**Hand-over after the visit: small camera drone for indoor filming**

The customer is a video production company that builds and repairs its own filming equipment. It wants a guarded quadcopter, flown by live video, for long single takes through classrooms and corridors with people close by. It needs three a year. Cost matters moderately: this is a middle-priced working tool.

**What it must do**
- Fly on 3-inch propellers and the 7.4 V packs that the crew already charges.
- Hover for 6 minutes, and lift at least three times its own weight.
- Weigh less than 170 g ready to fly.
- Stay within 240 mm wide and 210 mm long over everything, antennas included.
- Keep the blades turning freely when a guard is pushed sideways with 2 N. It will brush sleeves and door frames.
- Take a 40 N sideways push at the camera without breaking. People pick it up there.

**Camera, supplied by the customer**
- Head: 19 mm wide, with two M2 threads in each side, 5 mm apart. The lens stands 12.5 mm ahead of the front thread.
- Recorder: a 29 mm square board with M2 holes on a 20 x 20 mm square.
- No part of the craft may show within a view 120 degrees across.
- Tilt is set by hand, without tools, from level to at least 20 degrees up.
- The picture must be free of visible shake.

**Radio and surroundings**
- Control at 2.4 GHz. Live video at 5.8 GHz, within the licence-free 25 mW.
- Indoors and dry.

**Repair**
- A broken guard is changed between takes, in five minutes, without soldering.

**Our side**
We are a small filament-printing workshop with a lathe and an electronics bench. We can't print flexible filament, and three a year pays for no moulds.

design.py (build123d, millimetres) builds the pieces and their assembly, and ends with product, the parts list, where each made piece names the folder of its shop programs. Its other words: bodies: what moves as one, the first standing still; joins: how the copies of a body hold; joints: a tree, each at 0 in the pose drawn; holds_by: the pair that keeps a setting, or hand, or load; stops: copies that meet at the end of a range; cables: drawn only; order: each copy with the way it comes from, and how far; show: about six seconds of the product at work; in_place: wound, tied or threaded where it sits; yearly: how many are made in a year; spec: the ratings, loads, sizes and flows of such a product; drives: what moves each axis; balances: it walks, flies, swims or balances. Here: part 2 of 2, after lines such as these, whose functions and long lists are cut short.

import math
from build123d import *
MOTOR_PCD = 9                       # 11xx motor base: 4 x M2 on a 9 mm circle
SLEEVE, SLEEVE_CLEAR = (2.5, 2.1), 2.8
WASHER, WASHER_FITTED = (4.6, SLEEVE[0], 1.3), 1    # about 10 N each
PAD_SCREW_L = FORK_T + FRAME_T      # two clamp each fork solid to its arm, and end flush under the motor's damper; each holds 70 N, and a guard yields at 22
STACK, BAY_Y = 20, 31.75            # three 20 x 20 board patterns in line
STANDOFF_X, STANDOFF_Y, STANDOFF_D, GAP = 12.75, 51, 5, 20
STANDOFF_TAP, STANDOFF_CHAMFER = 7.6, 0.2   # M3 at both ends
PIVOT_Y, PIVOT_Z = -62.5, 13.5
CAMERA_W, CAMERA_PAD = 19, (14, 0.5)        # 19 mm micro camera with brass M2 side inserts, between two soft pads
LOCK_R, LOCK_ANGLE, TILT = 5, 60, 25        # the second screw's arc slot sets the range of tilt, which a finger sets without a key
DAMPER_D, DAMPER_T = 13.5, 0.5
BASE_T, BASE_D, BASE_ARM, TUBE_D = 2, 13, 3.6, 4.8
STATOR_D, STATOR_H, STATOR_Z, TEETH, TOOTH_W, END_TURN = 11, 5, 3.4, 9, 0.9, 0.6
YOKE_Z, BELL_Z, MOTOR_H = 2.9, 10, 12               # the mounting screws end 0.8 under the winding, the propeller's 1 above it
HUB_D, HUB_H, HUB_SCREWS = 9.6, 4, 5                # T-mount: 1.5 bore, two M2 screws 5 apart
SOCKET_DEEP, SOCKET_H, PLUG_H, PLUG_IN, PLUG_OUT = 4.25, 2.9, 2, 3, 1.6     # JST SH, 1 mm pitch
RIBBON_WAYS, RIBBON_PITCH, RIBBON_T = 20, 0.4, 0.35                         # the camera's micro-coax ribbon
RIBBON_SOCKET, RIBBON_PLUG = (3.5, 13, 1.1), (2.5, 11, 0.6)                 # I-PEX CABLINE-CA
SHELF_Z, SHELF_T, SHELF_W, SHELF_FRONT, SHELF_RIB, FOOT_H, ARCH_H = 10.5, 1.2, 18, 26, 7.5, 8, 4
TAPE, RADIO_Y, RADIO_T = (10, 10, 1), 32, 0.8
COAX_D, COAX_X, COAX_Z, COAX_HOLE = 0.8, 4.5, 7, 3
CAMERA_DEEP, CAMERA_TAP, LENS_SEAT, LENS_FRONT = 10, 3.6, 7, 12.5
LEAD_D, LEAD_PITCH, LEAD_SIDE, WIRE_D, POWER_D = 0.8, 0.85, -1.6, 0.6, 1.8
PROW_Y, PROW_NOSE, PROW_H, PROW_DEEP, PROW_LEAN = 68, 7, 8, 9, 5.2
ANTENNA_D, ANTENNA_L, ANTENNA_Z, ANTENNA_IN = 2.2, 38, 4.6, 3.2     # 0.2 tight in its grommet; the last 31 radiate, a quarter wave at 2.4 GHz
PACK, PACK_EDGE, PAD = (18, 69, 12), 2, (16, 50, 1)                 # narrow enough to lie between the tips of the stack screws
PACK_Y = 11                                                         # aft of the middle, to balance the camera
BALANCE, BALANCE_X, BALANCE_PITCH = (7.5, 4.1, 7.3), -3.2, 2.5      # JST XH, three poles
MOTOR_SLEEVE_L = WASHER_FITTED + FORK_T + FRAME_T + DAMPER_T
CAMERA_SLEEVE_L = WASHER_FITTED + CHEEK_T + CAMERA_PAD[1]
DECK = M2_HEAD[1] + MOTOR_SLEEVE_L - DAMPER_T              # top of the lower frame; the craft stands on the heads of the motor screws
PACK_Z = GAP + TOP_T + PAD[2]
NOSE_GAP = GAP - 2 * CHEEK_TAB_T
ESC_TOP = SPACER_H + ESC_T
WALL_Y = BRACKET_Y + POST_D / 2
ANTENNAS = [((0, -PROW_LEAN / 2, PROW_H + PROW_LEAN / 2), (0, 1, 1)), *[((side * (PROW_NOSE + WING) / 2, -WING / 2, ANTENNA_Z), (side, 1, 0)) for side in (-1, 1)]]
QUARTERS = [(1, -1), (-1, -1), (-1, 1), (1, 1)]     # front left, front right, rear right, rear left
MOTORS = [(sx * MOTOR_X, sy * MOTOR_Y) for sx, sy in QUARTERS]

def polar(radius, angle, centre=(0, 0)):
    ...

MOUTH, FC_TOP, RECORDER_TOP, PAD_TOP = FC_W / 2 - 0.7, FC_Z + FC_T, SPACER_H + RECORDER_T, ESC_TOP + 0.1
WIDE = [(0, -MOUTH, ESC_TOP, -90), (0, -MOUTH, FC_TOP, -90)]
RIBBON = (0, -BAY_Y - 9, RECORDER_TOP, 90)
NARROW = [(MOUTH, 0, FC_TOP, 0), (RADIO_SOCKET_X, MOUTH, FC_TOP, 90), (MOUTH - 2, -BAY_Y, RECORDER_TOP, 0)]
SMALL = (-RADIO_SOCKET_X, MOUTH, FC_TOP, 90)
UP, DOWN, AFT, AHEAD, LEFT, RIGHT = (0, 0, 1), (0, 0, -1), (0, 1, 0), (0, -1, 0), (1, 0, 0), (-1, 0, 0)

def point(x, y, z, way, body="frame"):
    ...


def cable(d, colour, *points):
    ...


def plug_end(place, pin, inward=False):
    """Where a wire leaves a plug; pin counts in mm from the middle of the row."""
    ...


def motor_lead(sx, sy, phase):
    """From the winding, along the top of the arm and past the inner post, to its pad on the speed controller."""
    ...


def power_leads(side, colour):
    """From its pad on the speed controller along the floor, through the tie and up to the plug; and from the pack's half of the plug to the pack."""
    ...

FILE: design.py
def radio_wire(colour, place, pin, z):
    """From a plug on the flight controller over a service loop to its pad on a radio, so that it is plugged once the bracket is fixed."""
    x, plug_y, bend, top = place[0] - pin, MOUTH + PLUG_OUT, 2.6, GAP - 1
    return cable(WIRE_D, colour, plug_end(place, pin), point(x, plug_y + bend, top - 3.4, UP), point(x, plug_y + 2 * bend, top, AFT),
                 point(x, plug_y + 3 * bend, top - bend, DOWN), *([point(x, plug_y + 3 * bend, z + bend, DOWN)] if z < SHELF_Z else []),
                 point(x, plug_y + 4 * bend, z, AFT), point(x, RADIO_Y - 5, z, AFT))


def ribbon_wire(x):
    """From the recorder over a slack loop to the back of the camera."""
    _, mouth, board_top, _ = RIBBON
    return cable(RIBBON_T, "black", point(x, mouth + RIBBON_PLUG[0], board_top + RIBBON_SOCKET[2] / 2, AFT), point(x, mouth + 6.5, 10, UP), point(x, mouth, 15.5, AHEAD),
                 point(x, -STANDOFF_Y + 2, 12, (0, -1, -0.2)), point(x, PIVOT_Y + CAMERA_DEEP / 2, PIVOT_Z, AHEAD, "camera"))


def coax(seat, way, *route):
    """From a radio's U.FL socket to the root of its antenna."""
    root = Vector(0, PROW_Y, 0) + Vector(seat) - Vector(way).normalized() * ANTENNA_IN
    return cable(COAX_D, "grey", *route, point(*root, way))


def wiring():
    wires = [motor_lead(sx, sy, phase) for sx, sy in QUARTERS for phase in range(3)]
    wires += power_leads(1, "red") + power_leads(-1, "black")
    pack_end, radio_end = PACK_Y + PACK[1] / 2, RADIO_Y + 5.9
    transmitter_top, receiver_face = SHELF_Z + SHELF_T + TAPE[2] + RADIO_T, SHELF_Z - TAPE[2] - RADIO_T
    for k, colour in enumerate(("red", "white", "black"), -1):
        z = PACK_Z + PACK[2] / 2 + k * BALANCE_PITCH
        wires.append(cable(LEAD_D, colour, point(BALANCE_X + BALANCE[0] / 2, pack_end + BALANCE[1] / 2, z, LEFT), point(6.5, pack_end, z, (1, -0.9, 0))))
    for k, colour in enumerate(("red", "black", "white", "white", "white", "white")):
        pin = k - 2.5
        wires.append(cable(WIRE_D, colour, plug_end(WIDE[0], pin), point(pin, -MOUTH - PLUG_OUT - 3.1, (ESC_TOP + FC_TOP + SOCKET_H) / 2, UP), plug_end(WIDE[1], pin, True)))
    wires += [ribbon_wire((k - (RIBBON_WAYS - 1) / 2) * RIBBON_PITCH) for k in range(RIBBON_WAYS)]
    for k, colour in enumerate(("red", "black", "yellow", "white")):
        pin = k - 1.5
        wires.append(cable(WIRE_D, colour, plug_end(NARROW[0], pin), point(MOUTH + 4.8, -6.5, 10.5 + 0.8 * pin, (0, -1, -0.3)),
                           point(MOUTH + 2.4, -18.5, 8 + 0.8 * pin, (0, -1, -0.15)), point(MOUTH + 3.4, -BAY_Y + 6, 6.5 + 0.8 * pin, (0, -1, -0.1)), plug_end(NARROW[2], pin, True)))
        wires.append(radio_wire(colour, NARROW[1], pin, transmitter_top + WIRE_D / 2))
    wires += [radio_wire(colour, SMALL, pin, receiver_face - WIRE_D / 2) for pin, colour in enumerate(("red", "black", "white"), -1)]
    wires.append(coax(*ANTENNAS[0], point(0, radio_end, transmitter_top + 1.2, AFT), point(0, WALL_Y, transmitter_top + 0.8, (0, 1, -0.2)), point(0, PROW_Y - 10, 6, AFT)))
    for seat, way in ANTENNAS[1:]:
        x = way[0] * COAX_X
        wires.append(coax(seat, way, point(x, radio_end, receiver_face - 1.2, AFT), point(x, WALL_Y, COAX_Z, AFT), point(0.7 * x, PROW_Y - 8, ANTENNA_Z, AFT)))
    return wires


# ================= Product
def made(name, material, finish, **more):
    return {name: {"folder": name.lower().replace(" ", "_"), "material": material, "finish": finish, **more}}


def bought(what, material, finish, grams, **more):
    return {"bought": what, "material": material, "finish": finish, "grams": grams, **more}


def thread(d, pitch, start, end, male=False):
    return {"male": male, "d": d, "pitch": pitch, "from": list(start), "to": list(end)}


def both_ends(length):
    return [thread(3, 0.5, (0, 0, 0), (0, 0, STANDOFF_TAP)), thread(3, 0.5, (0, 0, length), (0, 0, length - STANDOFF_TAP))]


def screw(size):
    return {"bought": size, "finish": "blackened steel"}


def patched(size):
    """A dry nylon patch locks it; liquid thread lock would craze the propellers and the prints."""
    return screw(f"{size} with thread lock patch")


def forming_screw(length):
    return {"bought": f"socket cap thread-forming screw for plastics 2 x {length}", "material": "steel", "finish": "blackened steel",
            "threads": [thread(2, -0.4, (0, 0, 0), (0, 0, -length), True)]}


def sleeve(length):
    return {"bought": f"stainless spacer sleeve M2, {SLEEVE[0]} x {SLEEVE[1]} x {length:g}", "material": "stainless steel", "finish": "steel"}


def copies(name, first, last=None):
    return [f"{name}-{k}" for k in range(first, (last or first) + 1)]


def put(names, way, travel):
    return {"put": names, "from": list(way), "travel": travel}


def motor_fixed(k):
    return [f"Motor base-{k}", f"Motor stator-{k}", f"Motor winding-{k}", *copies("Bearing outer ring", 2 * k - 1, 2 * k)]


def motor_moving(k):
    return [f"Motor bell-{k}", f"Motor magnets-{k}", f"Motor shaft-{k}", *copies("Bearing inner ring", 2 * k - 1, 2 * k)]


ROTORS = ("front left rotor", "front right rotor", "rear right rotor", "rear left rotor")
PROPELLERS = ("Propeller CW-1", "Propeller CCW-1", "Propeller CW-2", "Propeller CCW-2")
WHIPS = ("Video antenna-1", "Antenna-1", "Antenna-2")
MOTOR = "brushless outrunner motor 1105 6000 Kv, N42SH, 7.4 V 7 A"      # the current is its peak
CAMERA = "19 mm camera head 1080p60 with M12 lens"
side_threads = [thread(2, 0.4, (side * CAMERA_W / 2, *p), (side * (CAMERA_W / 2 - CAMERA_TAP), *p)) for side in (1, -1) for p in ((0, 0), polar(LOCK_R, LOCK_ANGLE))]
SOFT_WASHER = bought("silicone damping washer {} x {} x {}".format(*WASHER), "silicone", "white rubber", 0.02)
WHITE, BLUE = ("PETG", "white plastic"), ("aluminium 6061-T6", "#0a58c0 anodised aluminium")


def spin(angle):
    return {name: angle * (1 if k % 2 else -1) for k, name in enumerate(ROTORS)}


product = {
    "name": "Guarded 3-inch camera quadcopter",
    "yearly": 3,
    "pieces": {
        **made("Lower frame", *WHITE), **made("Top plate", *WHITE), **made("Guard", *WHITE), **made("Fork", *WHITE),
        **made("Outer post", *WHITE), **made("Inner post", *WHITE), **made("Deck post", *WHITE),
        **made("Spacer", *WHITE), **made("Radio bracket", *WHITE), **made("Antenna holder", *WHITE),
        **made("Left cheek", "PETG", "#d8d6d2 plastic"), **made("Right cheek", "PETG", "#d8d6d2 plastic"),
        **made("Nose standoff", *BLUE, threads=both_ends(NOSE_GAP)), **made("Tail standoff", *BLUE, threads=both_ends(GAP)),
        **made("Camera pad", "silicone", "white rubber"), **made("Pack pad", "rubber NR", "white rubber"),
        **made("Motor damper", "silicone", "white rubber"), **made("Foam tape", "foam", "white foam"),
        **made("Flight controller", "FR4", "white plastic"),
        "Top screw": patched("ISO7380 M3x8"), "Floor screw": patched("ISO7380 M3x8"),
        "Guard screw": forming_screw(8), "Fork screw": forming_screw(8), "Post screw": forming_screw(8), "Bracket screw": forming_screw(10),
        "Pad screw": forming_screw(PAD_SCREW_L), "Motor sleeve": sleeve(MOTOR_SLEEVE_L), "Camera sleeve": sleeve(CAMERA_SLEEVE_L),
        "Motor screw": patched("ISO4762 M2x8"), "Propeller screw": patched("ISO4762 M2x6"), "Camera screw": patched("ISO4762 M2x6"),
        "Motor washer": SOFT_WASHER, "Camera washer": SOFT_WASHER, "Lead tie": bought("cable tie 2.5 x 100, cut short", "PA6", "white plastic", 0.08),
        "Lead tape": bought("self-adhesive fabric tape, 3 mm", "fabric", "white fabric", 0.02),
        "Stack screw": screw("ISO4762 M2x20"), "Recorder screw": screw("ISO4762 M2x10"), "Lock nut": {"bought": "ISO10511 M2"},
        "Motor base": bought(MOTOR, "aluminium", "aluminium", 0.4, threads=[thread(2, 0.4, (*polar(MOTOR_PCD / 2, a), 0), (*polar(MOTOR_PCD / 2, a), BASE_T)) for a in (0, 90, 180, 270)]),
        "Motor stator": bought(MOTOR, "electrical steel", "dark green paint", 1.4),
        "Motor winding": bought(MOTOR, "copper", "copper", 0.8),
        "Bearing outer ring": bought(MOTOR, "steel", "steel", 0.07), "Bearing inner ring": bought(MOTOR, "steel", "steel", 0.04),
        "Motor shaft": bought(MOTOR, "steel", "steel", 0.2),
        "Motor bell": bought(MOTOR, "aluminium", "aluminium", 0.55, threads=[thread(2, 0.4, (0, y, MOTOR_H), (0, y, BELL_Z)) for y in (HUB_SCREWS / 2, -HUB_SCREWS / 2)]),
        "Motor magnets": bought(MOTOR, "steel", "steel", 1.9),
        "Propeller CW": bought("propeller 3 x 2 inch clockwise, T-mount", "PC", "clear", 0.9),
        "Propeller CCW": bought("propeller 3 x 2 inch anticlockwise, T-mount", "PC", "clear", 0.9),
        "Speed controller": bought("four-channel brushless speed controller 4 x 12 A, 7.4 V", "FR4", "#1d3f6e plastic", 4),
        "Capacitor": bought("polymer capacitor 100 uF 16 V", "aluminium", "aluminium", 0.3),
        "Recorder": bought("camera recorder board 1080p60, 5 V 2.5 W", "FR4", "#1f5a3a plastic", 5),
        "Camera": bought(CAMERA, "ABS", "light grey plastic", 2.5, threads=[thread(12, 0.5, (0, -LENS_SEAT, 0), (0, -2, 0)), *side_threads]),
        "Camera lens": bought(CAMERA, "glass", "black plastic", 2.5, threads=[thread(12, 0.5, (0, -LENS_SEAT - 1, 0), (0, -2, 0), True)]),
        "Video transmitter": bought("video transmitter module 5.8 GHz 25 mW, 5 V 1 W", "FR4", "steel", 1),
        "Receiver": bought("serial receiver module 2.4 GHz, 5 V 0.15 W", "FR4", "#1f5a3a plastic", 1),
        "Antenna": bought("2.4 GHz quarter-wave whip antenna in a 2.2 mm tube, U.FL", "PVC", "white plastic", 0.25),
        "Video antenna": bought("5.8 GHz sleeve dipole antenna, U.FL", "PVC", "white plastic", 0.5),
        "Board grommet": bought("silicone grommet M2 for a 3 mm hole", "silicone", "blue rubber", 0.05),
        "Antenna grommet": bought("silicone grommet M2 for a 3 mm hole", "silicone", "blue rubber", 0.05),
        "Wide socket": bought("JST SH socket SM06B-SRSS-TB", "PA6", "ivory plastic", 0.1), "Wide plug": bought("JST SH plug SHR-06V", "PA6", "white plastic", 0.05),
        "Narrow socket": bought("JST SH socket SM04B-SRSS-TB", "PA6", "ivory plastic", 0.08), "Narrow plug": bought("JST SH plug SHR-04V", "PA6", "white plastic", 0.04),
        "Small socket": bought("JST SH socket SM03B-SRSS-TB", "PA6", "ivory plastic", 0.07), "Small plug": bought("JST SH plug SHR-03V", "PA6", "white plastic", 0.03),
        "Ribbon socket": bought("I-PEX CABLINE-CA socket, 20 ways", "PA6", "steel", 0.08), "Ribbon plug": bought("I-PEX CABLINE-CA plug, 20 ways", "PA6", "steel", 0.08),
        "Craft plug": bought("XT30U male plug, 15 A, 30 A peak", "PA6", "yellow plastic", 0.7), "Pack plug": bought("XT30U female plug, 15 A, 30 A peak", "PA6", "yellow plastic", 0.7),
        "Pack": bought("lithium polymer battery pack 2S 7.4 V 550 mAh 75C", "lithium polymer", "light grey plastic", 29),
        "Strap": bought("hook-and-loop battery strap 10 x 100", "fabric", "white fabric", 0.6),
    },
    "bodies": {
        "frame": ["Lower frame-1"],
        **{name: [*motor_moving(k), PROPELLERS[k - 1], *copies("Propeller screw", 2 * k - 1, 2 * k)] for k, name in enumerate(ROTORS, 1)},
        "camera": ["Camera-1", "Camera lens-1", *copies("Camera screw", 1, 4), *copies("Camera sleeve", 1, 4), *copies("Camera washer", 1, 4), *copies("Camera pad", 1, 2)],
    },
    "joins": [
        *[[name, "Speed controller-1", "solder"] for name in ("Capacitor-1", "Wide socket-1")],
        *[[name, "Flight controller-1", "solder"] for name in ("Wide socket-2", *copies("Narrow socket", 1, 2), "Small socket-1")],
        ["Ribbon socket-1", "Recorder-1", "solder"], ["Narrow socket-3", "Recorder-1", "solder"],
        *[[f"{size} plug-{k}", f"{size} socket-{k}", "press"] for size, count in (("Wide", 2), ("Narrow", 3), ("Small", 1), ("Ribbon", 1)) for k in range(1, count + 1)],
        ["Pack plug-1", "Craft plug-1", "press"],
        *[[name, f"Antenna grommet-{k}", "press"] for k, name in enumerate(WHIPS, 1)],
        *[[f"Lead tape-{k}", "Lower frame-1", "glue"] for k in (1, 2, 3, 4)],
        *[[f"Foam tape-{k}", other, "glue"] for k, radio in ((1, "Video transmitter-1"), (2, "Receiver-1")) for other in (radio, "Radio bracket-1")],
        ["Pack pad-1", "Top plate-1", "glue"], ["Lead tie-1", "Lower frame-1", "tie"],
        ["Strap-1", "Pack-1", "tie"], ["Strap-1", "Top plate-1", "tie"],
    ],
    "joints": [
        *[{"name": name, "type": "hinge", "on": "frame", "moves": name, "at": [*m, DECK + DAMPER_T + STATOR_Z], "axis": [0, 0, 1]} for name, m in zip(ROTORS, MOTORS)],
        {"name": "camera tilt", "type": "hinge", "on": "frame", "moves": "camera", "at": [0, PIVOT_Y, DECK + PIVOT_Z], "axis": [-1, 0, 0], "range": [0, TILT],
         "holds_by": ["Camera washer-1", "Left cheek-1"]},
    ],
    "stops": [{"joint": "camera tilt", "at": end, "between": ["Camera sleeve-2", "Left cheek-1"]} for end in (0, TILT)],
    # 1.6 mN m an ampere above 0.5 A idle: 3.6 A rated, 6.8 A peak, which is for bursts of seconds only.
    # Hover: 15,000 rpm, 2.6 mN m, 2 A, and 2.5 W of heat, which the propeller's wash carries off. Full throttle: 28,000 rpm, 9 mN m, 6.2 A.
    "drives": [{"joint": name, "by": [f"Motor stator-{k}", f"Motor magnets-{k}"], "rated": 0.005, "peak": 0.01, "speed": 28000 * 6, "brake": False} for k, name in enumerate(ROTORS, 1)],
    "balances": True,       # it flies
    # Pack, 7.4 V, 41 A available, 25 A at full throttle: XT30 and two 20 AWG leads straight to the pads of the speed controller and its capacitor.
    # There is no fuse or cut-off, which would drop the craft: the flight controller measures the pack, and warns in the video at 3.5 V a cell.
    # Motors 1 to 4, 6.8 A peak each: one 12 A channel and three 28 AWG leads each. Braking and commutation are electrical; there are no encoders.
    # Flight controller, 7.4 V, 0.7 A: six wires from the speed controller (pack, ground, four throttle signals). Its gyroscope is on the board.
    # 5 V, 0.9 A from the flight controller's step-down converter, by four wires each: recorder 0.5 A (video, control), video transmitter 0.2 A (video, control).
    # 4.5 V, 0.18 A, through one diode from that 5 V or another from USB: the 3.3 V rail 0.15 A, and by three wires the receiver 0.03 A (one serial line, half duplex).
    # The camera hangs on the recorder by a slack 20-way micro-coax ribbon: two MIPI lanes and their clock, I2C, sensor clock, reset, supplies and grounds.
    # Stop: the radio's arming switch, or loss of its signal, cuts the four throttles; pulling the XT30 isolates the pack.
    "cables": wiring(),
    "order": [
        {"put": ["Lower frame-1"]},
        put(copies("Inner post", 1, 4) + copies("Deck post", 1, 2), UP, 25), put(copies("Post screw", 1, 6), DOWN, 12),
        put(["Left cheek-1", "Right cheek-1"], UP, 30), put(["Nose standoff-1"], LEFT, 10), put(["Nose standoff-2"], RIGHT, 10),
        put(copies("Tail standoff", 1, 2), UP, 25), put(copies("Floor screw", 1, 4), DOWN, 12),
        *[step for k in range(1, 5) for step in (
            {"group": f"fork {k}", "steps": [{"put": [f"Fork-{k}"]}, put(copies("Outer post", 2 * k - 1, 2 * k), UP, 20), put(copies("Fork screw", 2 * k - 1, 2 * k), DOWN, 12)]},
            put([f"@fork {k}"], DOWN, 25), put(copies("Pad screw", 2 * k - 1, 2 * k), DOWN, 12),
            put([f"Motor damper-{k}"], UP, 20), put(motor_fixed(k) + motor_moving(k), UP, 25),
            *[put(copies(name, 2 * k - 1, 2 * k), DOWN, 12) for name in ("Motor sleeve", "Motor washer", "Motor screw")])],
        {"put": copies("Lead tape", 1, 4), "in_place": "wound"},
        put(copies("Stack screw", 1, 4) + copies("Recorder screw", 1, 4), DOWN, 20), put(copies("Spacer", 1, 8), UP, 25),
        {"group": "antennas", "steps": [{"put": ["Antenna holder-1"]}, *[put([name], way, 8) for k, (seat, way) in enumerate(ANTENNAS) for name in (f"Antenna grommet-{k + 1}", WHIPS[k])]]},
        put(["@antennas"], UP, 30),
        # The XT30's leads are soldered to the speed controller on the bench, and laid in with it
        {"group": "speed controller", "steps": [{"put": ["Speed controller-1"]}, put(["Capacitor-1", "Wide socket-1"], UP, 10), put(["Wide plug-1"], AHEAD, 8)]},
        put(["@speed controller"], UP, 25), put(["Craft plug-1"], UP, 25), {"put": ["Lead tie-1"], "in_place": "tied"},
        put(copies("Spacer", 9, 12), UP, 20), put(copies("Lock nut", 1, 4), UP, 20),
        {"group": "recorder", "steps": [{"put": ["Recorder-1"]}, put(["Ribbon socket-1", "Narrow socket-3"], UP, 10), put(["Narrow plug-3"], LEFT, 8)]},
        put(["@recorder"], UP, 30), put(copies("Lock nut", 5, 8), UP, 20),
        {"group": "flight controller", "steps": [{"put": ["Flight controller-1"]}, put(["Wide socket-2", *copies("Narrow socket", 1, 2), "Small socket-1"], UP, 10), put(copies("Board grommet", 1, 4), UP, 8)]},
        put(["@flight controller"], UP, 20), put(copies("Spacer", 13, 16), UP, 15), put(copies("Lock nut", 9, 12), UP, 20),
        put(["Wide plug-2"], AHEAD, 5), put(["Narrow plug-1"], LEFT, 8),
        # The radios get their plug leads on the bench
        {"group": "radios", "steps": [{"put": ["Radio bracket-1"]}, put(["Foam tape-1"], UP, 10), put(["Video transmitter-1"], UP, 10),
                                      put(["Foam tape-2"], DOWN, 12), put(["Receiver-1"], DOWN, 12)]},
        put(["@radios"], UP, 25), put(copies("Bracket screw", 1, 2), DOWN, 15), put(["Narrow plug-2", "Small plug-1"], AFT, 4),
        {"group": "camera", "steps": [{"put": ["Camera-1", "Camera lens-1"]}, put(["Camera pad-1"], LEFT, 5), put(["Camera pad-2"], RIGHT, 5)]},
        put(["@camera"], AHEAD, 25), put(["Ribbon plug-1"], AFT, 4),
        *[put(copies(name, k, k + 1), way, 8) for k, way in ((1, LEFT), (3, RIGHT)) for name in ("Camera sleeve", "Camera washer", "Camera screw")],
        put(copies("Guard", 1, 2), UP, 20), put(copies("Guard screw", 1, 12), UP, 12),
        put(["Top plate-1"], UP, 15), put(copies("Top screw", 1, 4), UP, 12),
        put(list(PROPELLERS), UP, 15), put(copies("Propeller screw", 1, 8), UP, 12),
        put(["Pack pad-1"], UP, 10), put(["Pack-1"], UP, 15), {"put": ["Strap-1"], "in_place": "wound"}, put(["Pack plug-1"], UP, 10),
    ],
    "show": [
        {"move": {"camera tilt": TILT}, "seconds": 1}, {"move": {"camera tilt": 12}, "seconds": 0.6},
        {"move": spin(360), "seconds": 1.2, "steady": True}, {"move": spin(3600), "seconds": 3.2, "steady": True},
    ],
    "spec": {"grams": 120, "volts": 7.4, "watts": 35, "run_hours": 0.1,
             "loads": [{"on": f"Motor base-{k}", "newtons": 1.3, "way": [0, 0, 1]} for k in (1, 2, 3, 4)]},
}
